Hospital and veterinary pathology laboratories need a floor-standing enclosed tissue processor. In the evening a technician loads fixed tissue in cassettes. By morning, unattended, its water must have given way to paraffin wax by way of alcohols and xylenes, with fresh liquid reaching every cassette. Many of these rooms have no exhaust duct, so the machine must deal with its own formalin and xylene vapour. The operator wants to see the specimens, choose a run with gloved, wet hands, and renew liquids without tools. Two people must be able to move the empty machine for cleaning.

The maker is a laboratory-equipment firm with machining, sheet-metal and assembly shops. Its suppliers stamp, forge, cast, extrude, mould plastics and rubber, print, and make glass and electronics.

| Subject | Target or limit |
|---|---|
| Volume | 400 a year |
| Load | 180 cassettes, 40 x 28 x 6 mm, on edge, 2 mm apart |
| Reagents and cleaning liquids | 14 or more, each a 5 L pack; stock GL45 caps |
| Wax | three lots of 5 L or more, 45 to 65 °C |
| Spent wax | 5 L collected for removal |
| Immersion pressure | 0.4 bar below to 0.25 bar above atmosphere |
| Leak | 5 L from any one container held inside |
| Vapour | no room exhaust available |
| Supply | 115 V, IEC C14 inlet, 1,100 W at most |
| Power failure | specimens stay covered; control and liquid transfer for 30 min |
| Size with all fittings | 800 wide, 800 deep, 1,750 mm high at most |
| Loading opening | 1,300 mm above floor at most |
| Mass without liquids | 160 kg at most |
| Force to raise the cover | 40 N at most |
| Stability (IEC 61010-1) | stands at 10° tilt, doors open |

## Design

**Seventeen liquids, one load**

1. *The specimens stay put.* Fourteen reagents and three waxes would need 17 vessels if baskets moved between them. Each vessel is about 200 mm across for 180 cassettes, and an 800 x 800 mm floor holds 4 x 4 = 16. So the liquids come in turn to one sealed, heated chamber.

2. *The chamber bore is 200 mm.* It takes three layers of two half baskets. At 9 mm pitch, two rows in a half basket hold 18 + 14 = 32 cassettes, so six hold 192. Laser-cut combs with 2.6 mm teeth part them, and a stop keeps them in the combs. With 0.4 mm of play a cassette can lean 0.46 mm at its top, which at nominal size leaves 3 - 2 x 0.46 = 2.1 mm between two. At 8 mm pitch 216 would fit, but 2 mm teeth would leave them no play. The 2 mm handle stands in the middle gap, level with the cassettes' tops: over their upper 14 mm it leaves about (3 - 2) / 2 = 0.5 mm for liquid on each side, and in a full half basket only its outer 26 mm can be gripped. Filled to the third level sensor, the mean depth is 167 mm and the mean radius 96.7 mm: 4.9 L, less about 0.4 L of steel, is 4.5 L. One 5 L pack covers the top layer.

3. *Air moves the liquid.* The highest fill stands about 1.02 m above the lowest bottle's floor, which is 0.10 bar for water. A liquid pump would have its seals in xylene and in wax that sets. An air pump stays dry behind a vapour trap, and also gives the vacuum and pressure for immersion.

4. *A carrier turns the baskets at 10 rpm.* A gearmotor under the floor drives a square dog. The carrier lifts off it by a blade that stands between the half baskets.

**Picking one port out of twenty**

5. *One rotary selector.* Sixteen bottles, three wax baths and a spent-wax spout need 20 ports. Twenty solenoid valves at 280 g weigh 5.6 kg and give twenty seats to clog. The selector has its ports at 45 mm radius, 16° apart. That is 12.5 mm between centres, for hose nipples 11.5 mm over their corners.

6. *Sealing only where it counts.* An aluminium rotor presses a 3 mm PTFE face onto the ground stator through four O-rings. The spring gives about 340 N (18.9 N/mm x 18 mm), or 85 N a ring. With friction of 0.1, the three outer rings need 3 x 85 x 0.1 x 0.045 = 1.1 N m; the gearmotor gives 4 N m.

7. *A separate, normally shut valve holds the chamber's liquid.* The selector can then pass other ports without mixing, and a power cut leaves the tissue covered.

**Stacking it under a standing operator's hands**

8. *Chamber on top, wax below it, most bottles lowest.* The chamber leans 10° forward, so it drains to an outlet near its front.

9. *Seven bottles in front, nine behind.* Five 134 mm bottles fit abreast in 800 mm, so sixteen would stand four deep and out of reach. Nine flat ones, 62 mm wide, stand across the back instead. The price is that they are renewed by pumping through a front bottle, and come out only with their whole tub, once the back is off.

**A lid that carries pressure and has a window**

10. *Latch and hinges share the load.* At the 0.35 bar relief setting the lid is pushed up by π x 108.5² x 0.035 = 1,290 N. Levers of 144 and 275 mm from the hinge line put about 680 N on the hook and 310 N on each hinge, rated 1 kN. The hook's 7 x 8 mm leg sees about 72 MPa in tension and bending; 304 yields at about 205. The hook snaps in when the lid is pushed down; rocking the knob 14° frees it. A lock must hold the knob while the chamber is under pressure, or hot liquid could be thrown at the operator; one that wax can't jam has to be worked out.

11. *The window is 12 mm borosilicate.* At 0.5 bar of vacuum, 1.2 x 0.05 x (114/12)² = 5.4 MPa, below the 7 MPa usually allowed for annealed glass. Thinner toughened glass would save mass but must be made to order.

**Keeping wax liquid**

12. *One stainless tank with two dividers.* Each bath holds at least 138.5 x 261 x 164.5 mm = 5.9 L to the weir, and a full bath spills into its neighbour. Mats heat the floor and the rear wall with its pipes. Valve, main line and wax hoses are heated too, since wax would set in them.

**Vapour, leaks and sparks**

13. *A partition splits the upper cabinet.* Chamber, pump and selector are on the wet side; relays, power supply, batteries and control board are on the other. A fan draws from the wet side through two filters in series. Pump, gearmotors and heater thermostats are in the vapour: brushless motors and sealed contacts must still be specified.

14. *Bottles stand over a tray or in a tub.* A 616 x 292 x 42 mm tray under the front bottles holds about 7 L. The five on its grate stand 38 to 309 mm behind the cabinet's front, inside the tray's 27 to 317 mm; 10 mm farther back, two of them would reach 2 mm past it. The rear bottles stand in a welded tub 350 mm high. With one bottle leaking, the tub can hold 5.4 L inside and around it.

15. *Everything that moves runs on 24 V.* Two 12 V, 12 Ah batteries in series then back up all of it.

**Making 400 a year**

- Panels, doors, shelves, tank and trays: laser cut and bent, with one inside radius per gauge apart from the doors' hems. This volume does not repay press tools.
- Chamber: sand cast A356 with draft and 8 mm walls, machined where it seals, then painted with a black PTFE coating.
- Deck: PP sheet, vacuum formed and routed, with 7.5 mm edge radii. PP bears xylene splashes.
- Lid, selector: milled aluminium. Shafts and knob: turned.
- Bottles: blow moulded HDPE with GL45 necks. Caps: injection moulded PP.
- Seals and key mat: moulded FKM.

**Bought**

Gearmotors, air pump, solenoid valves, trap, level sensors, heaters with cut-outs, torque hinges, latches, castors, wheels, filters, fan, power supply, batteries, computer and monitor.

**Order of assembly**

1. Castors and wheels on the base; bulkhead, shelf and sides.
2. Selector with main line; wax tank with guard; flush shelf; tub with rear bottles; spill tray and front bottles.
3. Tall doors and crossrail.
4. Chamber stand, partition, pump and electrics; then the chamber with drive and lid.
5. Inner panel, duct and filters; front panel and filter door; head rail.
6. Deck with keypad, back, handles, mats and monitor.

**Check against the brief**

- Volume: not costed; the moulds for bottles, caps, seals and filter cover have to pay for themselves at 400 cabinets a year.
- Load: number met, room for 192 cassettes at 9 mm pitch. The 2 mm between them isn't shown: slots cut 0.1 mm too wide leave 3 - 2 x 0.58 = 1.8 mm, so the combs must be taller, except under the handle. The combs make washing slower. Flow past the handles, and lifting a full half basket by its handle's outer end, are to be tested.
- Reagents: met, 16 bottles, GL45; inside, 178 x 132 x 223 mm = 5.2 L in front and 58 x 172 x 536 mm = 5.3 L behind.
- Wax: volume met, 5.9 L each; evenness of temperature to be tested.
- Spent wax: met, 274 x 236 x 97 mm = 6.3 L.
- Immersion pressure: hook, hinges and window worked above; the pump's reach and tightness to be tested. Safe opening missed: the knob can be freed under pressure until it has its lock.
- Leak: met for the five lower front bottles. Open for the nine rear ones: full bottles bulge, which may use up the tub's spare 0.4 L, so it must be higher or they must be ribbed. Missed for the two on the upper shelf, whose rear edge lies behind the tray. Missed too for the wax baths and the chamber, which have no tray of their own. The spill tray must reach beneath the whole upper shelf and the wax tank, and the chamber needs a pan that drains into it; the fit round castors and bulkhead has to be worked out.
- Vapour: to be tested.
- Supply: met, 940 W: 670 W of mains heaters and about 270 W into the 24 V supply.
- Power failure: specimens covered, met by the shut valve once the chamber is full; a transfer under way depends on the batteries. Running time to be tested: 288 Wh against 208 W, with perhaps half the capacity usable at that rate, gives about 40 min.
- Size: met, 720 wide, 684 deep over latch knob and rear handles, 1,570 mm high.
- Loading opening: met, 1,150 mm at the mouth's rear edge.
- Mass: met, 140 kg.
- Raising the lid: met by calculation, 33 N at the knob: 18 N of hinge friction and 15 N of weight.
- Stability: to be tested; castors and wheels stand 457 mm apart front to back.
- Moving by two people: to be tested. The rear skirt is cut back so that the cabinet tips onto its wheels.
- Seeing the specimens: missed; the basket cover's 60 holes of 9 mm open only 16% of it, so it needs wider openings.
- Gloved, wet hands: to be tested on the keys, 12 mm or more wide on one FKM mat.
- Renewal without tools: latches and caps turn by hand; whether caps do so with their hoses on is to be tested.
- Overnight run: to be tested with tissue.

The model that follows still lacks the knob's lock, the leak trays for upper shelf, wax baths and chamber, the higher tub or ribbed bottles, the taller combs, the wider openings in the basket cover, and the brushless motors and sealed contacts. It can't be released until they are in it.

design.py (build123d, millimetres) builds the pieces and their assembly, and ends with product, the parts list, where each made piece names the folder of its shop programs. Its other words: bodies: what moves as one, the first standing still; joins: how the copies of a body hold; joints: a tree, each at 0 in the pose drawn; stops: copies that meet at the end of a range; followers: pushed along until they touch; springs: their two ends; cables: drawn only; order: each copy with the way it comes from, and how far; show: about six seconds of the product at work; in_place: wound, tied or threaded where it sits; yearly: how many are made in a year; spec: the ratings, loads, sizes and flows of such a product. Part 1 of 4:

FILE: design.py
"""Enclosed tissue processor: cabinet, heated vacuum chamber, selector valve, wax baths, bottles and controls."""
from itertools import pairwise
from math import cos, hypot, radians, sin, tan

from build123d import *


UP, DOWN, LEFT, RIGHT, FORE, AFT = (0, 0, 1), (0, 0, -1), (-1, 0, 0), (1, 0, 0), (0, -1, 0), (0, 1, 0)
SIDES = (-1, 1)
CUT = Mode.SUBTRACT


def at(x, y, z, way=UP):
    """The place of a fastener whose head looks along way."""
    return Plane((x, y, z), z_dir=way).location


def polar(r, angle):
    return r * cos(radians(angle)), r * sin(radians(angle))


# Cabinet. Its panels share one origin, on the floor under the middle of the front.
HALF, DEPTH, SKIRT, FLOOR, TOP = 355, 540, 10, 70, 1090
THIN, T, THICK = 1, 1.5, 2                      # sheet gauges; every inside radius but a hem's is one thickness
LIP, RELIEF, CORNER_GAP = 30, 1, 0.3            # flanges, their set-back at corners, and the gap where two meet
EDGE = 0.3                                      # the cut edges of base, back, crossrail and lid are broken so much
HEM_R, HEM_LEG = T / 2, 6                       # the doors' safe edges
CLEAR, PILOT = 5, 3.3                           # holes for 4.2 tapping screws
TIGHT = 0.03                                    # dowel pins are pressed into holes so much smaller
FRONT, BACK = 23, DEPTH - T                     # outer faces of the side panels' flanges
LINE = 336                                      # screw line in those flanges
RAIL_LOW, RAIL_HIGH, RAIL_CROWN = 720, 758, 3
HEAD_RAIL, HEAD_RAIL_Y = (700, 35, 10), 5
DOOR, GAP, FLOAT, SEAM = 17, 3, 0.5, 2          # door depth, gap above and below, end float, half the middle seam
DOOR_WIDE, TALL, SHORT = HALF - SEAM, RAIL_LOW - FLOOR - 2 * GAP - FLOAT, TOP - RAIL_HIGH - 2 * GAP - FLOAT
PIVOT_X, PIVOT_Y, PIN, SWING = 346, 10, 5, 200
UPPER_LATCH, LOWER_LATCH, LOCK = (33, 922), (38, 393), (90, 393)
CAM_PLANE, CAM_T, CAM_REACH, DOOR_CAM_REACH = DOOR + 1, 3, 50, 35
MAGNET, HANDLE_BLOCK = (13, 20), (25, 12, 80)
SHELF, BULKHEAD = 745, 350
NOTCH, NOTCH_TOP, CASTOR = 43, 50, (331, 23)
HEEL_Y, HEEL_TOP = 466, 36                      # the skirt is cut back, so that the cabinet tilts onto its wheels
BLOCK = (40, 66, 18)                            # castor block
AXLE_Y, AXLE_Z, AXLE_D, WHEEL_X, WHEEL_W = 480, 50, 15, 308, 25     # wheels
SPILL, SPILL_Y, SPILL_Z, GRATE = (616, 292, 42), 172, 26, FLOOR + 2     # the front bottles stand on a grate over a 7 litre tray

# Deck, from its rim at TOP
DECK_SHEET, DECK_WALL, DECK_R, DRAFT = 4, 3, 7.5, 2     # edges as round as a formed sheet needs
WORKTOP, PLATEAU, CONSOLE, SLOPE, CONSOLE_SLOPE = 21, 93, 100, 10, 46
WEDGE_X, CHEEK, CONSOLE_X, CONSOLE_HALF, CONSOLE_Y = 16, 11, 177, 171, 280
COVER_X, COVER_Y, COVER = -170, 510, (328, 46, 17)
COVER_PEGS, DRAUGHT_HOLES = [(-150, 0), (150, 0)], [(x, 0) for x in range(-120, 121, 30)]
WORK_MAT, MONITOR_MAT, MAT_R = (308, 256), (300, 168), 4
KEYPAD = Pos(CONSOLE_X, CONSOLE_Y, TOP + WORKTOP) * Rot(CONSOLE_SLOPE, 0, 0) * Pos(0, 57)
KEYPAD_SIZE, KEYPAD_PLUG, KEY_MAT, KEY_RIM = (284, 74), (95, -22), 3.1, 5
KEY_PEGS = [(x, s * (KEYPAD_SIZE[1] + KEY_RIM) / 2) for x in (-135, -45, 45, 135) for s in SIDES]
KEYS = ([(58 * i, 23, 32, 13) for i in range(-2, 3)]
        + [(-127 + 17 * i, y, 13, 13) for y in (-1, -18) for i in range(5)]
        + [(x, y, 27, 13) for x in (-33, 54) for y in (-1, -18)]
        + [(10.5, -1, 12, 12), (10.5, -18, 12, 12), (-7, -9.5, 12, 12), (28, -9.5, 12, 12)]
        + [(x, -1, 14, 13) for x in (82, 102, 122)])
MONITOR = Pos(CONSOLE_X, 450, TOP + CONSOLE + THICK)
SCREEN = MONITOR * Pos(0, -36, 70) * Rot(80, 0, 0)

# Chamber and lid, from the middle of the rim. The chamber leans with the deck and drains to its front
POT_X, RIM_BELOW = -169, 16.5
POT = Pos(POT_X, 0, TOP + WORKTOP) * Rot(SLOPE, 0, 0) * Pos(0, 220, -RIM_BELOW)
NORMAL = (0, -sin(radians(SLOPE)), cos(radians(SLOPE)))
BORE_R, POT_WALL, POT_DEEP, POT_FLOOR, POT_DRAFT = 100, 8, 210, 10, 1.5     # 4.5 litres reach the third level
FLANGE, FLANGE_Y, BOSS_Z, DRAIN_Y, DRAIN_Z = (300, 338, 12), 7, -245, -72, -230
RIB_Y, LEVELS, AIR_PORT, LID_SENSOR = BORE_R + 23, (-148, -104, -60, -43), -26, (0, -136.5)
LID_HALF, LID_REAR, LID_CORNER, LID_NOSE, LID_Z, LID_T = 133, 138, -98, -152, 5.5, 15
WINDOW_R, GLASS_R, GLASS_T, RECESS_R, RECESS, SEAL_LAND = 91, 114, 12, 118, 13.5, 1
GASKET, LIP_R, LID_GAP, OPENING_REAR = (2 * RECESS_R - 0.6, 208, 0.5), 108.5, 2.5, 156
HINGE_X, HINGE_Y, HINGE_Z, LEAF_T, LID_TOP = 105, 144, 12, 4.5, LID_Z + LID_T
KNOB_Y, KNOB_BORE, KNOB_PIN_Z, KNOB_TILT, LATCH_BASE = -131, (9.5, 11), 7, 14, (30, 32, 8)
ROCKER_Z, KNOB_Z, HOOK_T, HOOK_FRONT, HOOK_REAR = LID_TOP + 4, LID_TOP + 12, 8, -9.5, 5
KEEPER, KEEPER_Y, KEEPER_ARCH, KEEPER_POCKET = (34, 8, 12), KNOB_Y + 2, (10, 7), (37, 10, 8)
LATCH_SPRING, LATCH_SPRING_Y = (4.8, 0.6, KNOB_Z - LID_TOP, 15.5), 10.5     # across, wire, fitted and free length
CARRIER_Z, BASKET_R, BASKET_H, BASKET_GAP, LAYERS = -196, 88, 44, 2, 3
DOG, DOG_T, HUB, HUB_H, GRIP = 55.4, 5, 60, 8, (83.9, 14)
BEARING_D, BEARING_BORE, BEARING_W, SEAL_D, SEAL_SHAFT, SEAL_Z = 28, 12, 8, 24, 14, -217
BEARING_SEAT, WEEP = BEARING_D - 0.02, Rot(0, 0, -60) * at(34, 0, -234.5, RIGHT)     # what passes the shaft seal runs out on the low side, between two motor screws
TAIL, FLAT, FLAT_LENGTH, MOTOR_HOLES = 22, 4.5, 16, [polar(26, 45 + 90 * i) for i in range(4)]     # motor end of both shafts
STAND_X = 155                                   # the walls that carry the chamber, from its middle

# Selector valve
VALVE = Pos(POT_X, 440, SHELF)
STATOR, STATOR_H, PORT_R, PORT_D, COMMON_Z = 120, 25, 45, 5, 12.5
PORT_ANGLES = [-62 + 16 * i for i in range(20)]
PORTS = [polar(PORT_R, a) for a in PORT_ANGLES]
POSTS = [(50 * i, 50 * j) for i in SIDES for j in SIDES]
ROTOR_D, ROTOR_H, FACE_T, SPRING_H, SPINDLE_D, SOCKET = 110, 20, 3, 28, 14, 7
ROTOR_TOP, PASSAGE_Z, PASSAGE_DEEP, DRIVE_SLOT = STATOR_H + FACE_T + ROTOR_H, 7.5, ROTOR_D / 2 + 3, (45, 4.2, 6)
ROTOR_PORTS, FACE_PINS, ROTOR_PLUG = [(0, 0), (0, -PORT_R)], [(28 * s, 0) for s in SIDES], at(0, -ROTOR_D / 2, PASSAGE_Z, FORE)
RINGS, RING_R, CORD, RING_GROOVE = ROTOR_PORTS + [polar(PORT_R, a) for a in (30, 150)], 5, 2.5, (3, 2)     # two blind rings keep the rotor level
BRIDGE_Z, BRIDGE_T, DRIVE_PIN_Z = ROTOR_TOP + SPRING_H + 7, 12, ROTOR_TOP - 3
UNION_SEAT, NIPPLE_TIP, TUBE_D, TUBE_BEND, ELBOW_Z, ELBOW_TIP = 8, 19, 8, 24, 13, 24
HOSE_BEND, ELBOW_TURNS = 24, [90] * 7 + [-64, -80] + [0] * 7     # the two elbows under the selector point at their ports
SHUTOFF, SHUTOFF_LENGTH = VALVE * Pos(0, -STATOR / 2, COMMON_Z) * Rot(90, 0, 0), 41
DRAIN_START = (POT * Pos(0, DRAIN_Y, DRAIN_Z - UNION_SEAT)).position
DRAIN_END = (SHUTOFF * Pos(0, 0, SHUTOFF_LENGTH + UNION_SEAT)).position
DRAIN_KNEE = DRAIN_START - Vector(NORMAL) * (DRAIN_START.Z - DRAIN_END.Z) / NORMAL[2]
MAIN_LINE = [p - DRAIN_KNEE for p in (DRAIN_START, DRAIN_KNEE, DRAIN_END)]

# Wax tank, from the middle of its underside
TANK_X, TANK_Y, TANK_Z = -95, 194, 392
TANK = Pos(TANK_X, TANK_Y, TANK_Z)
TANK_HALF, TANK_SIDE, TANK_RIM, TANK_TOP, BATH = 210, 132, 168, 300, 140
FLAP_PIVOT, FLAP_FACE, FLAP_LATCH, FLAP_SILL, FLAP_STEP = (-137, 186), -147, (-160, 242), 14, -90
DETENT_R, POUR, BALL, BALL_PROUD = 60, 45, 3.5, 1.1
GUARD_Y, GUARD_Z, LAGGING = -153, -11.5, 10
END_LAGGING, ROOF_LAGGING, ROOF_LAGGING_Y = (252, 262), (416, 242), -7
TRAY, TRAY_X, TRAY_Z, TRAY_PULL = (276, 238, 98), 68, 178, 23
RUNNER, SPOUT, PIPE_Z, PIPE_LENGTH = (20, 240), (70, 95), 6, 304
PIPES, TRAY_REAR = [(BATH * i, TANK_SIDE - T - TUBE_D / 2) for i in (-1, 0, 1)], TANK_SIDE - T - TUBE_D

# Bottles and filters
BOTTLE, RESERVOIR, BOTTLE_WALL, RESERVOIR_WALL, HANDLE_Z = (180, 134, 225), (62, 176, 540), 1.2, 2, 38
NECK_D, NECK_PITCH, NECK_H, NECK_X = 45, 4, 47, 60      # GL45, so that stock caps close a bottle
TUB, TUB_Y, TUB_SCREW_Z = (575, 179, 350), BULKHEAD + 2 * T, 285     # its screws are reached under the wax tank
FLUSH_X, FLUSH_Z = 130, 400
BOTTLES = [Pos(*p) for p in [(0, 105, GRATE), (0, 242, GRATE), (-210, 105, GRATE), (-210, 242, GRATE), (210, 105, GRATE), (227, 115, FLUSH_Z), (227, 252, FLUSH_Z)]]
RESERVOIRS = [Pos(63 * i, TUB_Y + TUB[1] / 2, FLOOR + T) for i in range(-4, 5)]
CAP_R, CAP_H = 25.4, 24
CAP_Z = NECK_H + 0.1 + 2 - CAP_H                # its ceiling is on the trimmed neck
CAPS = [p * Pos(NECK_X, 0, BOTTLE[2] + CAP_Z) for p in BOTTLES] + [p * Pos(0, 0, RESERVOIR[2] + CAP_Z) for p in RESERVOIRS]
DIP_PROUD = CAP_H + UNION_SEAT
DUCT_X, DUCT_HALF, DUCT_LOW, DUCT_HIGH, FAN_Z = 178, 123, 940, 1080, 1010
FILTER, FILTER_LEVELS = (239, 246, 45), (950, 1003)
FILTER_STOP = FRONT + 2 * T + RUNNER[1]
INTAKE, INTAKE_NECK, INTAKE_AT = (2 * DUCT_HALF + 2 * T, 246, 42), (120, 30), (140, 921)
RELEASE, ISOLATOR, INLET = (90, 880), (150, 880), (240, 800)
BUSH_D, BACK_BUSH, SHELF_BUSH, DUCT_BUSH = 25, (100, DEPTH, 880), (10, 300, SHELF), (110, 480, DUCT_LOW + T)     # where leads pass through sheet
SIGNAL_BUSH, MAINS_BUSH, AIR_BUSH = [(POT_X + STAND_X, y, 860) for y in (310, 350, 120)]
BUSHES = [at(*SHELF_BUSH), *[at(*p, RIGHT) for p in (SIGNAL_BUSH, MAINS_BUSH, AIR_BUSH)]]
GRIP_D, CORD_GRIP = 40, at(*BACK_BUSH, AFT)     # the hole passes the monitor's VGA plug
VENT, VENTS = (66, 5), [(DUCT_X, FAN_Z + 9 * i) for i in range(-4, 5)] + [(x, 790 + 9 * i) for x in (40, 130) for i in range(6)]

# Bought units on the shelf: x, y and the span of their two screws
PUMP, TRAP, SUPPLY, COMPUTER, TERMINALS = (-140, 75, 136), (-255, 65, 66), (232, 410, 176), (65, 410, 126), (230, 495, 76)
AIR_VALVES, RELAYS, FUSE = [(-100, 140, 56), (-100, 175, 56)], [(40, 490, 60), (125, 490, 60)], (245, 303, 50)
BATTERY, BATTERY_X, BATTERY_Y, EARTH_BAR = (151, 98, 95), 245, 158, (230, 520, 90)
BOARD, BOARD_SIZE = Pos(42, 192, SHELF + 6), (100, 160)
BOARD_BUS, BOARD_OUTPUTS = 38.5, range(42, -64, -13)
BOARD_PLUGS = {"24 V in": (6, 72), "Levels": (-40, 36), "Thermistors": (-40, 24), "Lid, pressure": (-40, 48), "Encoders": (-20, -60), "Keypad": (-34, 8), "Computer": (-40, -60)}
BOARD_HOLES = [(45 * i, 75 * j) for i in SIDES for j in (-1, 0, 1)]

# Fasteners, each list shared by the pieces that it joins
BLOCK_SCREWS = [at(318 * s, y, FLOOR) for s in SIDES for y in (45, 61)]
AXLE_SCREWS = [at(HALF * s, AXLE_Y, AXLE_Z, (s, 0, 0)) for s in SIDES]
FOOT_SCREWS = [at(LINE * s, y, FLOOR + T) for s in SIDES for y in (100, 250, 400)] + [at(x, BULKHEAD - 17, FLOOR + T) for x in (-260, 0, 260)]
SHELF_SCREWS = [at(x, BULKHEAD - 17, SHELF) for x in (-260, 30, 260)]
TIE_SCREWS = [at(LINE * s, BACK, SHELF - 17, AFT) for s in SIDES]
HANGER_SCREWS = [at(x, y, SHELF) for x in (TANK_X - TANK_HALF + 17, TANK_X + TANK_HALF - 17, FLUSH_X + 18) for y in (100, 290)]
FLUSH_STUDS = [at(x, BULKHEAD + T, FLUSH_Z - 17, FORE) for x in (160, 300)]
PANEL_EARTH, TANK_EARTH, POT_EARTH = at(-180, PIVOT_Y, SHORT, DOWN), at(TANK_HALF + T, 60, TANK_TOP + 26, LEFT), at(60, 168, -FLANGE[2], DOWN)
EARTHS = [at(305, 495, SHELF - THICK), *[at(LINE * s, BACK, 850, FORE) for s in SIDES], at(300, DEPTH, 850, FORE), Pos(0, 0, RAIL_HIGH + GAP) * PANEL_EARTH, TANK * TANK_EARTH]
TUB_SCREWS = [at(304 * s, BULKHEAD, FLOOR + TUB_SCREW_Z, FORE) for s in SIDES]
GUARD_SCREWS = [at((TANK_HALF + 2 * T) * i, 142 * j, 12, (i, 0, 0)) for i in SIDES for j in SIDES]
SERVICE_SCREW = at(6, FRONT, 985, FORE)
STAND_SCREWS = [at(POT_X + (STAND_X - 17) * s, y, SHELF + THICK) for s in SIDES for y in (77, 314)]
UNIT_SCREWS = ([at(x + s * span / 2, y, SHELF + T) for x, y, span in [PUMP, TRAP, SUPPLY, COMPUTER, TERMINALS, EARTH_BAR, FUSE, *AIR_VALVES, *RELAYS] for s in SIDES]
               + [at(BATTERY_X, BATTERY_Y + s * (BATTERY[1] + 16), SHELF + T) for s in SIDES])
POST_SCREWS = [at(LINE - 4, FRONT, z, FORE) for z in (800, 1050)]
PANEL_SCREWS = [at(x, FRONT + T, z, FORE) for x, levels in ((2, (800, 1050)), (DUCT_X - 137, (965, 1050)), (DUCT_X + 137, (965, 1050))) for z in levels]
BACK_SCREWS = ([at(LINE * s, DEPTH, z, AFT) for s in SIDES for z in (110, 400, 680, 980)]
               + [at(DUCT_X + 137 * s, DEPTH, FAN_Z, AFT) for s in SIDES])
FAN_SCREWS = [at(DUCT_X + 41.25 * i, DEPTH, FAN_Z + 41.25 * j, AFT) for i in SIDES for j in SIDES]
INLET_SCREWS = [at(INLET[0] + 22 * s, DEPTH + 3, INLET[1], AFT) for s in SIDES]
HANDLES = [at(338 * s, DEPTH, 1044, AFT) for s in SIDES]
RAIL_BOLTS, RAIL_SCREWS = [[at(LINE * s, y, z, AFT) for s in SIDES] for y, z in ((FRONT + T + THICK, 728), (FRONT + T, 751))]
HEAD_SCREWS = [at(LINE * s, 34, TOP + HEAD_RAIL[2]) for s in SIDES]
DECK_SCREWS = [at(LINE * s, y, TOP - T, DOWN) for s in SIDES for y in (90, 470)]
CATCHES = [at(x, FRONT + T, z, FORE) for x, z in ((-30, 707), (30, 707), (50, 820))]
CATCH_SCREWS = [p * Pos(0, 0, -t) * Rot(180, 0, 0) for p, t in zip(CATCHES, (THICK, THICK, T))]
VALVE_SCREWS = [at(52 * i, 32 * j, -THICK, DOWN) for i in SIDES for j in SIDES]
POT_SCREWS = [at((STAND_X - 16) * i, 110 * j, -FLANGE[2] - THICK, DOWN) for i in SIDES for j in SIDES]
PLATE_SCREWS = [at(x * s, y, LID_Z - THICK, DOWN) for s in SIDES for x, y in ((48, -124), (112, -78), (112, 78), (48, 124))]
LEAF_SCREWS = [at(HINGE_X * s + dx, HINGE_Y - 20, LID_Z - LEAF_T, DOWN) for s in SIDES for dx in (-12, 12)]
HINGE_SCREWS = [at(HINGE_X * s + dx, HINGE_Y, -FLANGE[2], DOWN) for s in SIDES for dx in (-13.5, 13.5)]
KEEPER_SCREWS = [at(12 * s, KEEPER_Y, -FLANGE[2], DOWN) for s in SIDES]
LATCH_SCREWS = [at(10 * s, KNOB_Y - 10.5, LID_TOP + LATCH_BASE[2]) for s in SIDES]
PIVOTS = [(PIVOT_X * s, PIVOT_Y) for s in SIDES]


def block(x0, x1, y0, y1, z0, z1, mode=Mode.ADD):
    with Locations(((x0 + x1) / 2, (y0 + y1) / 2, (z0 + z1) / 2)):
        Box(abs(x1 - x0), abs(y1 - y0), abs(z1 - z0), mode=mode)


def rod(d, z0, z1, places=((0, 0),), mode=Mode.ADD):
    with Locations(*places), Locations((0, 0, (z0 + z1) / 2)):
        Cylinder(d / 2, abs(z1 - z0), mode=mode)


def holes(places, d, depth=12):
    rod(d, 1, -depth, places, CUT)


def stud_holes(places):
    rod(4, 0, THICK, places, CUT)


def tapped(places, d, core, thread, depth, start=0):
    """Blind threads that begin at start under each place."""
    rod(d, -start, -start - thread, places, CUT)
    rod(core, -start, -start - depth, places, CUT)


def slab(shape, z0, z1, places=((0, 0),), mode=Mode.ADD, taper=0):
    """An outline, raised from z0 to z1 at each place."""
    solid = Solid.extrude_taper(shape.face(), (0, 0, z1 - z0), taper) if taper else Solid.extrude(shape.face(), (0, 0, z1 - z0))
    with Locations(*places):
        add(Pos(0, 0, z0) * solid, mode=mode)


def plan(points):
    """A polygon; a third number rounds that corner."""
    with BuildSketch() as sketch:
        Polygon(*[p[:2] for p in points], align=None)
        for x, y, radius in [p for p in points if len(p) == 3]:
            fillet(sketch.vertices().sort_by_distance((x, y, 0))[0], radius)
    return sketch.sketch


def oblong(length, width, radius):
    with BuildSketch() as sketch:
        SlotOverall(length, width) if 2 * radius == width else RectangleRounded(length, width, radius)
    return sketch.sketch


def hexagon(flats):
    return plan([polar(flats / 2 / cos(radians(30)), 60 * i) for i in range(6)])


def double_d(d):
    """A round with two flats, which keep a latch or lock from turning in its door."""
    with BuildSketch() as sketch:
        Circle(d / 2)
        Rectangle(d - 2, d + 2, mode=Mode.INTERSECT)
    return sketch.sketch


def turned(points, mode=Mode.ADD, places=((0, 0),)):
    """A profile of (r, z), revolved at each place."""
    ring = revolve(Plane.XZ * plan(points), Axis.Z, mode=Mode.PRIVATE)
    with Locations(*places):
        add(ring, mode=mode)


def fold(plane, points, start, end, t=T):
    """Sheet bent along points in plane, with its metal on their left, from start to end across it."""
    line = [Vector(p) for p in points]
    ways = [(b - a).normalized() for a, b in pairwise(line)]
    left = [Vector(-w.Y, w.X) for w in ways]
    other = [p + (a + b) * t / (1 + a.dot(b)) for p, a, b in zip(line, left[:1] + left, left + left[-1:])]
    radii = [(), *[(2 * t,) if a.cross(b).Z > 0 else (t,) for a, b in pairwise(ways)], ()]
    outline = [(p.X, p.Y, *r) for p, r in zip(line, radii)] + [(p.X, p.Y, *[3 * t - v for v in r]) for p, r in zip(other, radii)][::-1]
    across = plane.z_dir * sum(plane.z_dir)
    add(Solid.extrude((Pos(across * start) * (plane * plan(outline))).face(), across * (end - start)))


def pan(length, width, height, t=T):
    """A tray on z = 0 with four walls that meet corner to corner."""
    with BuildPart() as part:
        for plane, a, b in ((Plane.XZ, length / 2, width / 2), (Plane.YZ, width / 2, length / 2)):
            fold(plane, [(-a, height), (-a, 0), (a, 0), (a, height)], -b + 2 * t + RELIEF, b - 2 * t - RELIEF, t)
        x, y, inside = length / 2, width / 2, t + CORNER_GAP
        for s in SIDES:
            block(s * x, s * (x - t), inside - y, y - inside, 2 * t + RELIEF, height)
            block(inside - x, x - inside, s * y, s * (y - t), 2 * t + RELIEF, height)
    return part.part


# ---- Cabinet

def make_base():
    with BuildPart() as part:
        add(Pos(0, DEPTH / 2, FLOOR) * Rot(180, 0, 0) * pan(2 * HALF, DEPTH, FLOOR - SKIRT, THICK))
        block(-HALF, HALF, HEEL_Y, DEPTH, 0, HEEL_TOP, CUT)
        for s in SIDES:
            block(s * HALF, s * (HALF - NOTCH), 0, NOTCH, 0, NOTCH_TOP, CUT)
        slab(oblong(WHEEL_W + 6, 98, 3), FLOOR - THICK, FLOOR, [(WHEEL_X * s, AXLE_Y) for s in SIDES], CUT)
        slab(oblong(SPILL[0] + 2, SPILL[1] + 2, 2), FLOOR - THICK, FLOOR, [(0, SPILL_Y)], CUT)
        rod(PIN + 1, FLOOR - THICK, FLOOR, PIVOTS, CUT)
        holes(BLOCK_SCREWS, 5.5)
        holes(AXLE_SCREWS, 9)
        holes(FOOT_SCREWS, PILOT)
    return part.part


BLOCK_AT = Pos(CASTOR[0], 2 * THICK + BLOCK[1] / 2, FLOOR - THICK - BLOCK[2] / 2)
CASTOR_HOLE = (0, CASTOR[1] - BLOCK_AT.position.Y)
BLOCK_HOLES = [(CASTOR, 10), (PIVOTS[1], PIN - TIGHT), *[((p.position.X, p.position.Y), 5) for p in BLOCK_SCREWS[2:]]]


def make_castor_block():
    with BuildPart() as part:
        Box(*BLOCK)
        for (x, y), d in BLOCK_HOLES:
            rod(d, -BLOCK[2], BLOCK[2], [(x - BLOCK_AT.position.X, y - BLOCK_AT.position.Y)], CUT)
    return part.part


def make_axle():
    end = HALF - THICK
    with BuildPart() as part:
        rod(AXLE_D, -end, end)
        tapped([at(0, 0, end), at(0, 0, -end, DOWN)], 8, 6.8, 17, 21)
    return part.part


def side_panel(s):
    x, inner, inset = s * HALF, s * (HALF - LIP), 2 * T + RELIEF
    with BuildPart() as part:
        fold(Plane.XY, [(inner, FRONT), (x, FRONT), (x, BACK), (inner, BACK)][::s], FLOOR + inset, TOP - inset)
        fold(Plane.XZ, [(inner, FLOOR), (x, FLOOR), (x, TOP), (inner, TOP)][::s], FRONT + inset, BACK - inset)
        holes(FOOT_SCREWS + DECK_SCREWS + TIE_SCREWS + POST_SCREWS, CLEAR)
        holes(BACK_SCREWS + HEAD_SCREWS, PILOT)
        holes(RAIL_BOLTS + RAIL_SCREWS, 6)
        holes(HANDLES, 9)
        stud_holes(EARTHS)
    return part.part


def make_left_side():
    return side_panel(-1)


def make_right_side():
    return side_panel(1)


def make_handle_block():
    """Spreads a handle's load along the side's rear corner."""
    with BuildPart() as part:
        Box(*HANDLE_BLOCK)
        holes([at(0, HANDLE_BLOCK[1] / 2, 0, AFT)], 8)
    return part.part


def make_back():
    """Only the electrics bay has slots to the room; the wet bays breathe through the filters."""
    with BuildPart() as part:
        block(-HALF, HALF, BACK, DEPTH, FLOOR, TOP)
        holes(BACK_SCREWS + FAN_SCREWS, CLEAR)
        holes(INLET_SCREWS, PILOT)
        holes(HANDLES, 9)
        holes([Pos(0, T) * p for p in TIE_SCREWS], 11)
        holes([CORD_GRIP], GRIP_D)
        stud_holes(EARTHS)
        block(INLET[0] - 15, INLET[0] + 15, BACK, DEPTH, INLET[1] - 25, INLET[1] + 25, CUT)
        slab(oblong(*VENT, VENT[1] / 2), -DEPTH, -BACK, [Rot(90, 0, 0) * Pos(x, z) for x, z in VENTS], CUT)
    return part.part


def make_bulkhead():
    """Parts the concealed bottles from the front ones; the lines pass through its window."""
    top = SHELF - THICK
    with BuildPart() as part:
        fold(Plane.YZ, [(BULKHEAD - 28, FLOOR), (BULKHEAD + T, FLOOR), (BULKHEAD + T, top), (BULKHEAD - 28, top)], -320, 320)
        slab(oblong(570, 54, 10), -DEPTH, 0, [Rot(90, 0, 0) * Pos(0, 705)], CUT)
        holes(FOOT_SCREWS + TUB_SCREWS, CLEAR)
        holes(SHELF_SCREWS, PILOT)
        stud_holes(FLUSH_STUDS)
    return part.part


def make_shelf():
    """By the slots beside the selector, vapour rises from the bottles and leaks fall into the tub."""
    x, y0, y1, inset = HALF - 4, FRONT + T, BACK - T, 2 * THICK + RELIEF
    with BuildPart() as part:
        fold(Plane.YZ, [(y1, SHELF - LIP), (y1, SHELF), (y0, SHELF), (y0, SHELF - 47)], inset - x, x - inset, THICK)
        fold(Plane.XZ, [(x, SHELF - LIP), (x, SHELF), (-x, SHELF), (-x, SHELF - LIP)], y0 + inset, y1 - inset, THICK)
        holes(SHELF_SCREWS + HANGER_SCREWS + CATCH_SCREWS, CLEAR)
        stud_holes(EARTHS)
        holes(TIE_SCREWS + STAND_SCREWS + UNIT_SCREWS, PILOT)
        holes(RAIL_BOLTS + [VALVE * p for p in VALVE_SCREWS], 6)
        holes([VALVE], 106)
        slab(oblong(140, 10, 5), -THICK, 0, [VALVE * Pos(dx * s, 0) * Rot(0, 0, 90) for s in SIDES for dx in (75, 100)], CUT)
        holes([BOARD * Pos(p) for p in BOARD_HOLES], 4.2)
        holes(BUSHES[:1], BUSH_D)
    return part.part


def make_spill_tray():
    """Hangs in the base and lifts out. Its corners are welded shut; drawn as folded."""
    x, ledge = SPILL[0] / 2, FLOOR - SPILL_Z
    with BuildPart() as part:
        add(pan(*SPILL, THIN))
        for s in SIDES:
            fold(Plane.XZ, [(s * x, ledge - 12), (s * x, ledge), (s * (x + 13), ledge)][::s], -100, 100, THIN)
    return part.part


def make_grate():
    """Stands in the spill tray on its walls."""
    with BuildPart() as part:
        add(Rot(180, 0, 0) * pan(SPILL[0] - 6, SPILL[1] - 6, GRATE - SPILL_Z - THIN))
        holes([(x, y) for x in range(-270, 271, 60) for y in range(-105, 106, 70)], 20)
    return part.part


def make_flush_shelf():
    """Hangs beside the wax tank and shields the two flush bottles from it."""
    x, low, top = FLUSH_X, FLUSH_Z - THICK, SHELF - THICK
    with BuildPart() as part:
        fold(Plane.XZ, [(x + LIP, top), (x, top), (x, low), (322, low), (322, FLUSH_Z + 25)], 70, 318, THICK)
        fold(Plane.YZ, [(BULKHEAD, FLUSH_Z - LIP), (BULKHEAD, FLUSH_Z), (42, FLUSH_Z), (42, FLUSH_Z - 18)], x + 5, 317, THICK)
        rod(6, 0, 12, FLUSH_STUDS, CUT)
        holes(HANGER_SCREWS, PILOT)
    return part.part


def make_tub():
    """Floor and ends of the tub round the concealed bottles; it holds what one of them loses."""
    x, y, z = TUB[0] / 2, TUB[1] / 2, TUB[2]
    with BuildPart() as part:
        fold(Plane.XZ, [(-x, z), (-x, 0), (x, 0), (x, z)], -y, y)
    return part.part


def make_tub_side():
    """Front and rear are alike; the front one is screwed to the bulkhead by its ears."""
    x, ear, z = TUB[0] / 2, TUB_SCREW_Z - 15, TUB[2]
    half = [(x, 0, 2 * T), (x, ear), (316, ear, 4), (316, z, 4)]
    with BuildPart() as part:
        slab(plan(half + [(-p[0], *p[1:]) for p in half[::-1]]), 0, T)
        rod(PILOT, 0, T, [(p.position.X, p.position.Z - FLOOR) for p in TUB_SCREWS], CUT)
    return part.part


def make_crossrail():
    with BuildPart() as part:
        with BuildSketch(Plane.YZ):
            with BuildLine():
                Polyline((0, RAIL_LOW), (FRONT, RAIL_LOW), (FRONT, RAIL_HIGH), (0, RAIL_HIGH))
                ThreePointArc((0, RAIL_HIGH), (-RAIL_CROWN, (RAIL_LOW + RAIL_HIGH) / 2), (0, RAIL_LOW))
            make_face()
        extrude(amount=HALF, both=True)
        rod(PIN - TIGHT, RAIL_LOW, RAIL_HIGH, PIVOTS, CUT)
        tapped([at(p.position.X, FRONT, p.position.Z, AFT) for p in RAIL_BOLTS + RAIL_SCREWS], 5, 4.2, 12, 15)
    return part.part


def make_head_rail():
    """Ties the sides together under the deck and carries the upper pivots."""
    length, width, height = HEAD_RAIL
    with BuildPart() as part:
        block(-length / 2, length / 2, HEAD_RAIL_Y, HEAD_RAIL_Y + width, TOP, TOP + height)
        rod(PIN - TIGHT, TOP, TOP + height, PIVOTS, CUT)
        holes(HEAD_SCREWS, CLEAR)
    return part.part


def hem(way, length):
    """A flange's tip, folded back toward way along x."""
    r = HEM_R + T
    with BuildPart() as part:
        add(sleeve(2 * r, 2 * HEM_R, length))
        block(-r, r, -r, 0, 0, length, CUT)
        block(way * HEM_R, way * r, -HEM_LEG, 0, 0, length)
    return part.part


def door(side, foot, height, pivots, cutouts=(), lip=None):
    """A pan with its face on y = 0 and its lower edge on z = 0. Both upright flanges are hemmed inward, so that fingers meet no cut edge."""
    r, low, high = HEM_R + T, 2 * T + RELIEF, height - 2 * T - RELIEF
    beside_lip = [(low, lip[0] - T), (lip[1] + T, high)] if lip else [(low, high)]
    with BuildPart() as part:
        add(Pos(side * (SEAM + DOOR_WIDE / 2), 0, height / 2) * Rot(-90, 0, 0) * pan(DOOR_WIDE, height, DOOR))
        for x, way, spans in ((side * HALF, -side, [(low, high)]), (side * SEAM, side, beside_lip)):
            block(x, x + way * T, DOOR - r, DOOR, 0, height, CUT)
            add([Pos(x + way * r, DOOR - r, z0) * hem(way, z1 - z0) for z0, z1 in spans])
        rod(PIN + 0.4, 0, height, pivots, CUT)
        for (x, z), d in cutouts:
            slab(double_d(d + 0.3), -T, 0, [Pos(x, 0, z - foot - GAP) * Rot(90, 0, 0)], CUT)
    return part.part


def make_left_door():
    """The right door shuts over its lip, so that one latch holds both."""
    x, y, lip = -SEAM - T, DOOR + 2 + T, (400, 600)
    with BuildPart() as part:
        add(door(-1, FLOOR, TALL, PIVOTS, lip=lip))
        fold(Plane.XY, [(12, y), (x, y), (x, 10)], *lip)
    return part.part


def make_right_door():
    return door(1, FLOOR, TALL, PIVOTS, [(LOWER_LATCH, 20), (LOCK, 16)])


def make_filter_door():
    return door(1, RAIL_HIGH, SHORT, PIVOTS, [(UPPER_LATCH, 20)])


def make_front_panel():
    """Swings open for trap and pump once the screw behind the filter door is out."""
    x, y, screw = -SEAM - T, FRONT + T, Pos(0, 0, -RAIL_HIGH - GAP) * SERVICE_SCREW
    lip = (screw.position.Z - 15, screw.position.Z + 15)
    with BuildPart() as part:
        add(door(-1, RAIL_HIGH, SHORT, PIVOTS, lip=lip))
        fold(Plane.XY, [(14, y), (x, y), (x, 10)], *lip)
        holes([screw], CLEAR)
        stud_holes([PANEL_EARTH])
    return part.part


def tongue(reach):
    with BuildPart() as part:
        slab(oblong(reach + 9, 18, 9), -CAM_T, 0, [((9 - reach) / 2, 0)])
        block(-3.6, 3.6, -3.6, 3.6, -CAM_T, 0, CUT)
    return part.part


def make_latch_cam():
    """Turns behind the neighbouring flange."""
    return tongue(CAM_REACH)


def make_door_cam():
    """Of the lower latch and of the lock; turns up behind the door keeper."""
    return tongue(DOOR_CAM_REACH)


def make_door_keeper():
    """Reaches forward from the wax tank's guard."""
    tab, wall, z = CAM_PLANE - 2.5, TANK_Y + GUARD_Y, LOWER_LATCH[1] + DOOR_CAM_REACH + 6
    with BuildPart() as part:
        fold(Plane.YZ, [(tab, z - 22), (tab, z), (wall, z), (wall, z + 26)], LOWER_LATCH[0] - 18, LOCK[0] + 18, THICK)
    return part.part


def make_inner_panel():
    """Behind the filter door."""
    with BuildPart() as part:
        block(-14, 346, FRONT + T, FRONT + 2 * T, RAIL_HIGH + 2, TOP - 4)
        for z in FILTER_LEVELS:
            block(DUCT_X - FILTER[0] / 2 - 1, DUCT_X + FILTER[0] / 2 + 1, 0, DEPTH, z - 0.5, z + FILTER[2] + 1, CUT)
        holes([*PANEL_SCREWS, *CATCH_SCREWS, SERVICE_SCREW], CLEAR)
        holes(POST_SCREWS, PILOT)
        holes([at(x, FRONT + T, z, FORE) for x, z in (RELEASE, ISOLATOR)], 12.3)
    return part.part


def make_duct():
    """Air rises through both filters and leaves by the fan."""
    x, y0, eaves = DUCT_HALF + T, FRONT + 2 * T, DUCT_HIGH - 11
    with BuildPart() as part:
        fold(Plane.XZ, [(DUCT_X + x, eaves), (DUCT_X + x, DUCT_HIGH), (DUCT_X - x, DUCT_HIGH), (DUCT_X - x, eaves)], y0, BACK)
        for s in SIDES:
            wall, tip = DUCT_X + s * DUCT_HALF, DUCT_X + s * (DUCT_HALF + 21)
            fold(Plane.XY, [(tip, BACK), (wall, BACK), (wall, y0), (tip, y0)][::s], DUCT_LOW, eaves - RELIEF)
            block(wall, wall + s * T, y0 + 4, BACK - 4, eaves - RELIEF, eaves)
        holes(PANEL_SCREWS + BACK_SCREWS, PILOT)
    return part.part


def make_duct_floor():
    """Its upstand is the filters' back stop."""
    with BuildPart() as part:
        fold(Plane.YZ, [(FILTER_STOP, FILTER_LEVELS[1] + FILTER[2]), (FILTER_STOP, DUCT_LOW), (BACK - 0.3, DUCT_LOW)], DUCT_X - DUCT_HALF, DUCT_X + DUCT_HALF)
        holes([at(*DUCT_BUSH)], 10)
    return part.part


INTAKE_PLACE = Pos(DUCT_X, FRONT + 2 * T + INTAKE[1] / 2, DUCT_LOW - INTAKE[2])
NECK_ENDS = POT_X + STAND_X + FLOAT, DUCT_X - INTAKE[0] / 2


def intake_window(x0, x1, origin=Pos()):
    slab(oblong(*[v - 2 * THICK for v in INTAKE_NECK], 1), x0, x1, [origin.inverse() * Pos(0, *INTAKE_AT) * Plane.YZ.location], CUT)


def make_intake():
    """Shuts the duct's underside off from the electrics. Its corners are welded shut; drawn as folded."""
    with BuildPart() as part:
        add(pan(*INTAKE))
        intake_window(NECK_ENDS[1], NECK_ENDS[1] + T, INTAKE_PLACE)
    return part.part


def make_intake_neck():
    """Brings the fan's suction across to the wet side."""
    with BuildPart() as part:
        slab(oblong(*INTAKE_NECK, 2 * THICK), *NECK_ENDS, [Plane.YZ.location])
        slab(oblong(*[v - 2 * THICK for v in INTAKE_NECK], THICK), *NECK_ENDS, [Plane.YZ.location], CUT)
    return part.part


def make_runner():
    """Carries a filter or the waste tray on z = 0."""
    leg, length = RUNNER
    with BuildPart() as part:
        fold(Plane.XZ, [(0, leg - T), (0, -T), (leg, -T)], -length / 2, length / 2)
    return part.part


def make_battery_strap():
    x, y, z = BATTERY[0] / 2 + 2 * T, BATTERY[1] + 2 * T, BATTERY[2] + T
    with BuildPart() as part:
        fold(Plane.XZ, [(x, z - 30), (x, z), (-x, z), (-x, z - 30)], -20, 20)
        fold(Plane.YZ, [(y + 21, T), (y, T), (y, z), (-y, z), (-y, T), (-y - 21, T)], -20, 20)
        holes([Pos(-BATTERY_X, -BATTERY_Y, -SHELF) * p for p in UNIT_SCREWS[-2:]], CLEAR)
    return part.part


# ---- Deck

def mound(faces, inset, radius=DECK_R):
    """The convex shape under faces, each a point and its tilts about x and y, with rounded edges."""
    with BuildPart() as part:
        block(-400, 400, -50, 600, -20, 150)
        for point, about_x, about_y in faces:
            split(bisect_by=Plane(Pos(point) * Rot(about_x, about_y, 0)).offset(-inset), keep=Keep.BOTTOM)
        fillet(part.edges().filter_by(lambda e: e.center().Z > -19), radius - inset)
    return part.part


def deck_body(inset, low=FLOAT):
    steep = 90 - DRAFT
    front, rear, left, right = ((0, 0, 0), steep, 0), ((0, DEPTH, 0), -steep, 0), ((-HALF, 0, 0), 0, -steep), ((HALF, 0, 0), 0, steep)
    level = lambda z: ((0, 0, z), 0, 0)
    slope, console_face = ((0, 0, WORKTOP), SLOPE, 0), ((0, CONSOLE_Y, WORKTOP), CONSOLE_SLOPE, 0)
    with BuildPart() as part:
        add(mound([front, rear, right, ((-20, 0, 0), 0, -steep), level(WORKTOP)], inset))
        add(mound([front, rear, left, ((WEDGE_X, 0, 0), 0, 85), slope, level(PLATEAU)], inset))
        add(mound([console_face, rear, ((-20, 0, 0), 0, -steep), ((60, 0, 0), 0, steep), slope, level(PLATEAU)], inset + 1))
        add(mound([console_face, rear, level(CONSOLE), *[((CONSOLE_X + s * CONSOLE_HALF, 0, WORKTOP), 0, s * 81) for s in SIDES]], inset))
        add(Pos(0, 0, -TOP) * POT * cheeks(inset))
        split(bisect_by=Plane.XY.offset(low), keep=Keep.TOP)
    return part.part


def cheeks(inset):
    """The pad that stands proud beside the lid's front corners and runs out behind its hinge."""
    with BuildPart() as part:
        slab(oblong(344 - 2 * inset, 286 - 2 * inset, 44 - inset), -24, -inset, [(0, 143)])
        fillet(part.edges().group_by(Axis.Z)[-1], 16 - inset)
    return Pos(0, LID_CORNER - 4, RIM_BELOW + CHEEK) * Rot(-2.5, 0, 0) * part.part


def lid_outline(gap=0, rear=LID_REAR):
    x, y = LID_HALF + gap, LID_CORNER - gap / 2
    with BuildSketch() as sketch:
        with BuildLine():
            Polyline((-x, y), (-x, rear), (x, rear), (x, y))
            ThreePointArc((x, y), (0, LID_NOSE - gap), (-x, y))
        make_face()
        fillet(sketch.vertices(), 4 if gap else 2)
    return sketch.sketch


DECK_HOLES = ([(at(COVER_X + x, COVER_Y + y, PLATEAU), d) for spots, d in ((DRAUGHT_HOLES, 16), (COVER_PEGS, 8)) for x, y in spots]
              + [(Pos(0, 0, -TOP) * KEYPAD * Pos(p), d) for spots, d in (([KEYPAD_PLUG], 25), (KEY_PEGS, 3)) for p in spots])


def make_deck():
    with BuildPart() as part:
        add(deck_body(0))
        add(deck_body(DECK_WALL), mode=CUT)
        slab(lid_outline(LID_GAP, OPENING_REAR), 0, 30, [Pos(0, 0, -TOP) * POT], CUT)
        for place, d in DECK_HOLES:
            holes([place], d, 8)
    return part.part


DECK_BLOCK, DECK_BLOCK_X = (26, 40, 14), HALF - DECK_WALL / cos(radians(DRAFT))


def make_deck_block():
    """Welded inside the deck's skirt; its origin is on the skirt."""
    length, width, height = DECK_BLOCK
    with BuildPart() as part:
        slab(plan([(-length, 0), (0, 0), (-height * tan(radians(DRAFT)), height), (-length, height)]), -width / 2, width / 2, [Rot(90, 0, 0)])
        rod(PILOT, 0, height, [(LINE - DECK_BLOCK_X, 0)], CUT)
    return part.part


DECK_RIB = (20, 220, TOP + WORKTOP - DECK_WALL - DUCT_HIGH)


def make_deck_rib():
    """Stands on the duct and carries the worktop."""
    return brick(*DECK_RIB)


def make_deck_seal():
    """Dams the rim, so that spills run back into the chamber; the downdraft leaves by the gap at its high side."""
    outline, under = lambda out: lid_outline(LID_GAP + out, OPENING_REAR + out), DECK_WALL - 0.8
    with BuildPart() as room:
        block(-160, 160, -170, 170, 0, RIM_BELOW - under)
        add(cheeks(under))
    with BuildPart() as part:
        slab(outline(3), 0, 30)
        add(room.part, mode=Mode.INTERSECT)
        slab(outline(6), 0, 2)
        slab(outline(1), 0, 30, mode=CUT)
        block(-75, 75, OPENING_REAR, OPENING_REAR + 6, 4, 30, CUT)
    return part.part


def cover_body(inset):
    length, width, height = COVER
    with BuildPart() as part:
        slab(oblong(length - 2 * inset, width - 2 * inset, 8 - inset), 0, height - inset, taper=3)
        fillet(part.edges().group_by(Axis.Z)[-1], 5 - inset)
    return part.part


def make_filter_cover():
    """Holds the downdraft filter; air enters by the slit along its front."""
    with BuildPart() as part:
        add(cover_body(0))
        add(cover_body(2), mode=CUT)
        slab(oblong(280, 20, 2), 0, 2.5, [(0, -COVER[1] / 2)], CUT, taper=4)
        turned([(2.3, COVER[2] - 2), (2.5, -6), (3.7, -6), (3.9, COVER[2] - 2)], places=COVER_PEGS)
    return part.part


def mat(length, width):
    with BuildPart() as part:
        slab(oblong(length, width, MAT_R), 0, THICK)
    return part.part


def make_work_mat():
    return mat(*WORK_MAT)


def make_monitor_mat():
    return mat(*MONITOR_MAT)


def make_keypad_board():
    with BuildPart() as part:
        slab(oblong(*KEYPAD_SIZE, 4), 0, THIN)
    return part.part


def key_shapes(grow, z0, z1):
    return Part([Pos(x, y, z0) * Solid.extrude(oblong(length + 2 * grow, width + 2 * grow, 3 + grow).face(), (0, 0, z1 - z0)) for x, y, length, width in KEYS])


def key_pockets():
    return key_shapes(1, 0, 2.3)


def make_key_mat():
    barb = -THIN - DECK_WALL
    with BuildPart() as part:
        slab(oblong(*[v + 2 * KEY_RIM for v in KEYPAD_SIZE], 6), -THIN, KEY_MAT)
        slab(oblong(*[v + 0.6 for v in KEYPAD_SIZE], 4), -THIN, 0, mode=CUT)
        turned([(0, -THIN), (1.5, -THIN), (1.5, barb), (2, barb), (1, barb - 3), (0, barb - 3)], places=KEY_PEGS)
        add(key_shapes(0, KEY_MAT, KEY_MAT + 1.2))
        add(key_pockets(), mode=CUT)
    return part.part


# ---- Chamber, lid and baskets

def pot_radius(z):
    return BORE_R + z * tan(radians(POT_DRAFT))


POT_BOTTOM = -POT_DEEP - POT_FLOOR
RIB_PORTS = [at(0, pot_radius(z) + 24.5, z, AFT) for z in (*LEVELS, AIR_PORT)]
MOTOR_SCREWS = [at(x, y, 5) for x, y in MOTOR_HOLES]
BASKET_MOTOR = Pos(0, 0, BOSS_Z) * Rot(180, 0, 0)


def chamber_casting(stock=0):
    """The outside as cast, with stock on the rim and on both bosses."""
    under, flip = -FLANGE[2], Rot(180, 0, 0)
    with BuildPart() as part:
        slab(oblong(*FLANGE[:2], 12), -stock, FLANGE[2], [Pos(0, FLANGE_Y) * flip], taper=1)
        turned([(0, under + 2), (BORE_R + 20, under + 2), (BORE_R + 20, under), (pot_radius(under) + POT_WALL, under, 6),
                (pot_radius(POT_BOTTOM) + POT_WALL, POT_BOTTOM, 14), (33, POT_BOTTOM, 4), (32, BOSS_Z - stock), (0, BOSS_Z - stock)])
        slab(oblong(32, 40, 8), FLANGE[2], 165, [Pos(0, RIB_Y - 20) * flip], taper=POT_DRAFT)
        turned([(0, POT_BOTTOM), (13, POT_BOTTOM), (12, DRAIN_Z - stock), (0, DRAIN_Z - stock)], places=[(0, DRAIN_Y)])
    return part.part


def chamber_room(top=0):
    with BuildPart() as part:
        turned([(0, top), (pot_radius(top), top), (pot_radius(-POT_DEEP), -POT_DEEP, 8), (0, -POT_DEEP)])
    return part.part


def make_chamber():
    with BuildPart() as part:
        add(chamber_casting())
        add(chamber_room(), mode=CUT)
        rod(BEARING_SEAT, BOSS_Z, BOSS_Z + BEARING_W, mode=CUT)
        rod(SEAL_D, BOSS_Z, SEAL_Z, mode=CUT)
        rod(SEAL_SHAFT + 1, BOSS_Z, -POT_DEEP, mode=CUT)
        tapped([BASKET_MOTOR * p for p in MOTOR_SCREWS], 4, 3.3, 9, 12, 5)
        rod(10, DRAIN_Z, -POT_DEEP, [(0, DRAIN_Y)], CUT)
        holes(RIB_PORTS[:-1], 10, 28)
        tapped(RIB_PORTS[-1:], 8, 7, 13, 26)
        tapped(POT_SCREWS, 5, 4.2, 7, 8.5, THICK)
        holes(HINGE_SCREWS + KEEPER_SCREWS, 5.5, 13)
        holes([POT_EARTH], 4, 13)
        holes([WEEP], 3, 26)
        holes([LID_SENSOR], 8, 13)
    return part.part


def stand(s, front, rear, behind=(), ahead=()):
    """A wall on the shelf whose top flange slopes with the chamber's."""
    x, reach = POT_X + s * STAND_X, 135
    corner = lambda y: tuple((POT * Pos(0, y, -FLANGE[2] - 2 * THICK)).position)[1:]
    with BuildPart() as part:
        outline = [(front, SHELF + 2 * THICK), (rear, SHELF + 2 * THICK), *behind, corner(reach), corner(-reach), *ahead]
        slab(plan(outline), x, x - s * THICK, [Plane.YZ.location])
        fold(Plane.XZ, [(x, SHELF + 12), (x, SHELF), (x - s * 28, SHELF)][::-s], front + 5 * bool(ahead), rear, THICK)
        add(POT * stand_flange(s, reach))
        holes(STAND_SCREWS, CLEAR)
        holes([POT * p for p in POT_SCREWS], 6.5, 3)
    return part.part


def stand_flange(s, reach):
    x, z = s * STAND_X, -FLANGE[2]
    with BuildPart() as part:
        fold(Plane.XZ, [(x, z - 10), (x, z), (x - s * 28, z)][::s], 3 - reach, reach - 3, THICK)
    return part.part


def make_chamber_stand():
    return stand(-1, 70, 370)


def make_partition():
    """Carries the chamber and parts the wet side from the electrics, from shelf to deck."""
    x, y, top, rear = POT_X + STAND_X, FRONT + 2 * T, TOP - 2, BACK - FLOAT
    under_deck = lambda y: (y, TOP - 6 + min(WORKTOP + y * tan(radians(SLOPE)), PLATEAU))
    behind = [(rear, top), (BACK - 10, top), under_deck(BACK - 10), under_deck(410), under_deck(356)]
    with BuildPart() as part:
        add(stand(1, y + 2 * THICK, rear, behind, [under_deck(84), under_deck(44), (44, top), (y + 2 * THICK, top)]))
        fold(Plane.XY, [(x - THICK, y + 12), (x - THICK, y), (x + 28, y)], SHELF + 20, top, THICK)
        holes([*PANEL_SCREWS, SERVICE_SCREW], PILOT)
        holes(BUSHES[1:], BUSH_D)
        intake_window(x - THICK, x)
    return part.part


def hook_slot():
    """Its ends are the hook's two stops."""
    tilt = radians(KNOB_TILT)
    front, rear = KNOB_Y + (HOOK_FRONT - (ROCKER_Z - LID_Z) * sin(tilt)) / cos(tilt), KNOB_Y + HOOK_REAR
    x = HOOK_T / 2 + 1.5
    return plan([(-x, front), (x, front), (x, rear), (-x, rear)])

def make_lid():
    with BuildPart() as part:
        slab(lid_outline(), LID_Z, LID_TOP)
        rod(2 * WINDOW_R, LID_Z, LID_TOP, mode=CUT)
        rod(2 * RECESS_R, LID_Z, LID_Z + RECESS, mode=CUT)
        slab(hook_slot(), LID_Z, LID_TOP, mode=CUT)
        slab(oblong(*KEEPER_POCKET[:2], 3.5), LID_Z, LID_Z + KEEPER_POCKET[2], [(0, KEEPER_Y)], CUT)
        tapped(PLATE_SCREWS, 4, 3.3, 8, 9.3, THICK)
        tapped(LEAF_SCREWS, 5, 4.2, 9, 11, LEAF_T)
        holes(LATCH_SCREWS, 4, LATCH_BASE[2] + LID_T)
    return part.part


def make_window():
    with BuildPart() as part:
        rod(2 * GLASS_R, 0, GLASS_T)
    return part.part


def make_window_gasket():
    """A cushion between glass and lid under pressure; the lid seal does the sealing."""
    return sleeve(*GASKET)


SEAL_LIP = [(1.6, 0), (1.6, -4), (5.6, -6.1), (5, -LID_Z - 1.2)]
SEAL_BEAD = [(0.2, 9), (0.2, 7.5), (-0.8, 5.5), (0.2, 3.5), (0.2, SEAL_LAND)]
SEAL_SECTION = [(BORE_R, SEAL_LAND), (BORE_R, 0), *[(LIP_R - r, z) for r, z in SEAL_LIP], (LIP_R, -4.6), *[(LIP_R + r, z) for r, z in SEAL_LIP[::-1]],
                (RECESS_R, 0), (RECESS_R, SEAL_BEAD[0][1]), *[(GLASS_R + r, z) for r, z in SEAL_BEAD]]


def make_lid_seal():
    """A bead grips the glass's edge; the inner lip holds pressure and the outer one vacuum, under which the glass bears on the rim through their root. All are drawn free."""
    with BuildPart() as part:
        turned(SEAL_SECTION)
    return part.part


def make_lid_plate():
    """Clamps seal and glass into the lid."""
    with BuildPart() as part:
        slab(lid_outline(), LID_Z - THICK, LID_Z)
        for x, y, length, width in [(0, LID_NOSE, 60, 60), *[(LID_HALF * s, LID_REAR, 104, 52) for s in SIDES]]:
            slab(oblong(length, width, 4), 0, LID_Z, [(x, y)], CUT)
        rod(2 * LIP_R + 4, 0, LID_Z, mode=CUT)
        holes(PLATE_SCREWS, 4.5)
    return part.part


KNOB_PROFILE = [(0, 19), (10, 19), (15, 17), (15, 14), (8, 10), (8, 6), (12.9, 1), (12.9, 0)]


def make_knob():
    with BuildPart() as part:
        turned([*KNOB_PROFILE, (0, 0)])
        rod(KNOB_BORE[0], 0, KNOB_BORE[1], mode=CUT)
        rod(3, -20, 20, [at(0, 0, KNOB_PIN_Z, AFT)], CUT)
    return part.part


def hook_outline():
    """From the pivot; the barb bears just ahead of it, so that pressure under the lid pulls the hook in."""
    barb, throat, toe, seat = KEEPER_ARCH[1] - 0.15, KEEPER[2] + 2, 1.5, KNOB_Z
    points = [(HOOK_FRONT, toe, 1.5), (-3, toe), (1.5, barb - 0.6), (1.5, barb), (-2.5, barb, 0.5), (-2.5, throat, 1.5), (HOOK_REAR, throat), (HOOK_REAR, seat),
              (2.5, seat), (2.5, seat + 10), (-2.5, seat + 10), (-2.5, seat), (-5.5, seat), (-5.5, LID_TOP + 0.5), (HOOK_FRONT, LID_TOP - 3.5)]
    return plan([(y, z - ROCKER_Z, *r) for y, z, *r in points])


def make_hook():
    """Rocks with the knob: its slope rides over the keeper and it snaps in; the knob is pushed back to free it."""
    with BuildPart() as part:
        slab(hook_outline(), -HOOK_T / 2, HOOK_T / 2, [Plane.YZ.location])
        rod(5.1, -HOOK_T, HOOK_T, [at(0, 0, 0, RIGHT)], CUT)
        rod(3 - TIGHT, -3, 3, [at(0, 0, KNOB_Z + KNOB_PIN_Z - ROCKER_Z, AFT)], CUT)
    return part.part


def latch_base_outline():
    x = HOOK_T / 2 + 0.3
    return oblong(*LATCH_BASE[:2], 4) - plan([(-x, -10), (x, -10), (x, 6.5), (-x, 6.5)])


def make_latch_base():
    """The hook's pull presses it onto the lid; it holds the pivot and guides the spring."""
    with BuildPart() as part:
        slab(latch_base_outline(), 0, LATCH_BASE[2])
        rod(5 - TIGHT, -20, 20, [at(0, 0, ROCKER_Z - LID_TOP, RIGHT)], CUT)
        rod(LATCH_SPRING[0] + 0.4, 0, LATCH_BASE[2], [(0, LATCH_SPRING_Y)], CUT)
        holes([Pos(0, -KNOB_Y, -LID_TOP) * p for p in LATCH_SCREWS], 4.5)
    return part.part


def make_latch_spring():
    """Under the knob's rear edge."""
    outside, wire, length, _ = LATCH_SPRING
    return sleeve(outside, outside - 2 * wire, length)


def keeper_outline():
    x, z, a, b = KEEPER[0] / 2, KEEPER[2], KEEPER_ARCH[0] / 2, KEEPER_ARCH[1]
    return plan([(-x, 0), (-a, 0), (-a, b, 0.8), (a, b, 0.8), (a, 0), (x, 0), (x, z, 1.5), (-x, z, 1.5)])


def make_keeper():
    """An arch on the rim, screwed from below."""
    with BuildPart() as part:
        slab(keeper_outline(), -KEEPER[1] / 2, KEEPER[1] / 2, [Rot(90, 0, 0)])
        rod(5, 0, KEEPER[2], [(p.position.X, 0) for p in KEEPER_SCREWS], CUT)
    return part.part


def motor_end(z, way):
    """The flat by which a gearmotor drives a shaft that ends at z."""
    block(FLAT, 10, -10, 10, z, z - way * FLAT_LENGTH, CUT)


SHAFT_END, SHAFT_TOP = BOSS_Z - TAIL, CARRIER_Z - THICK
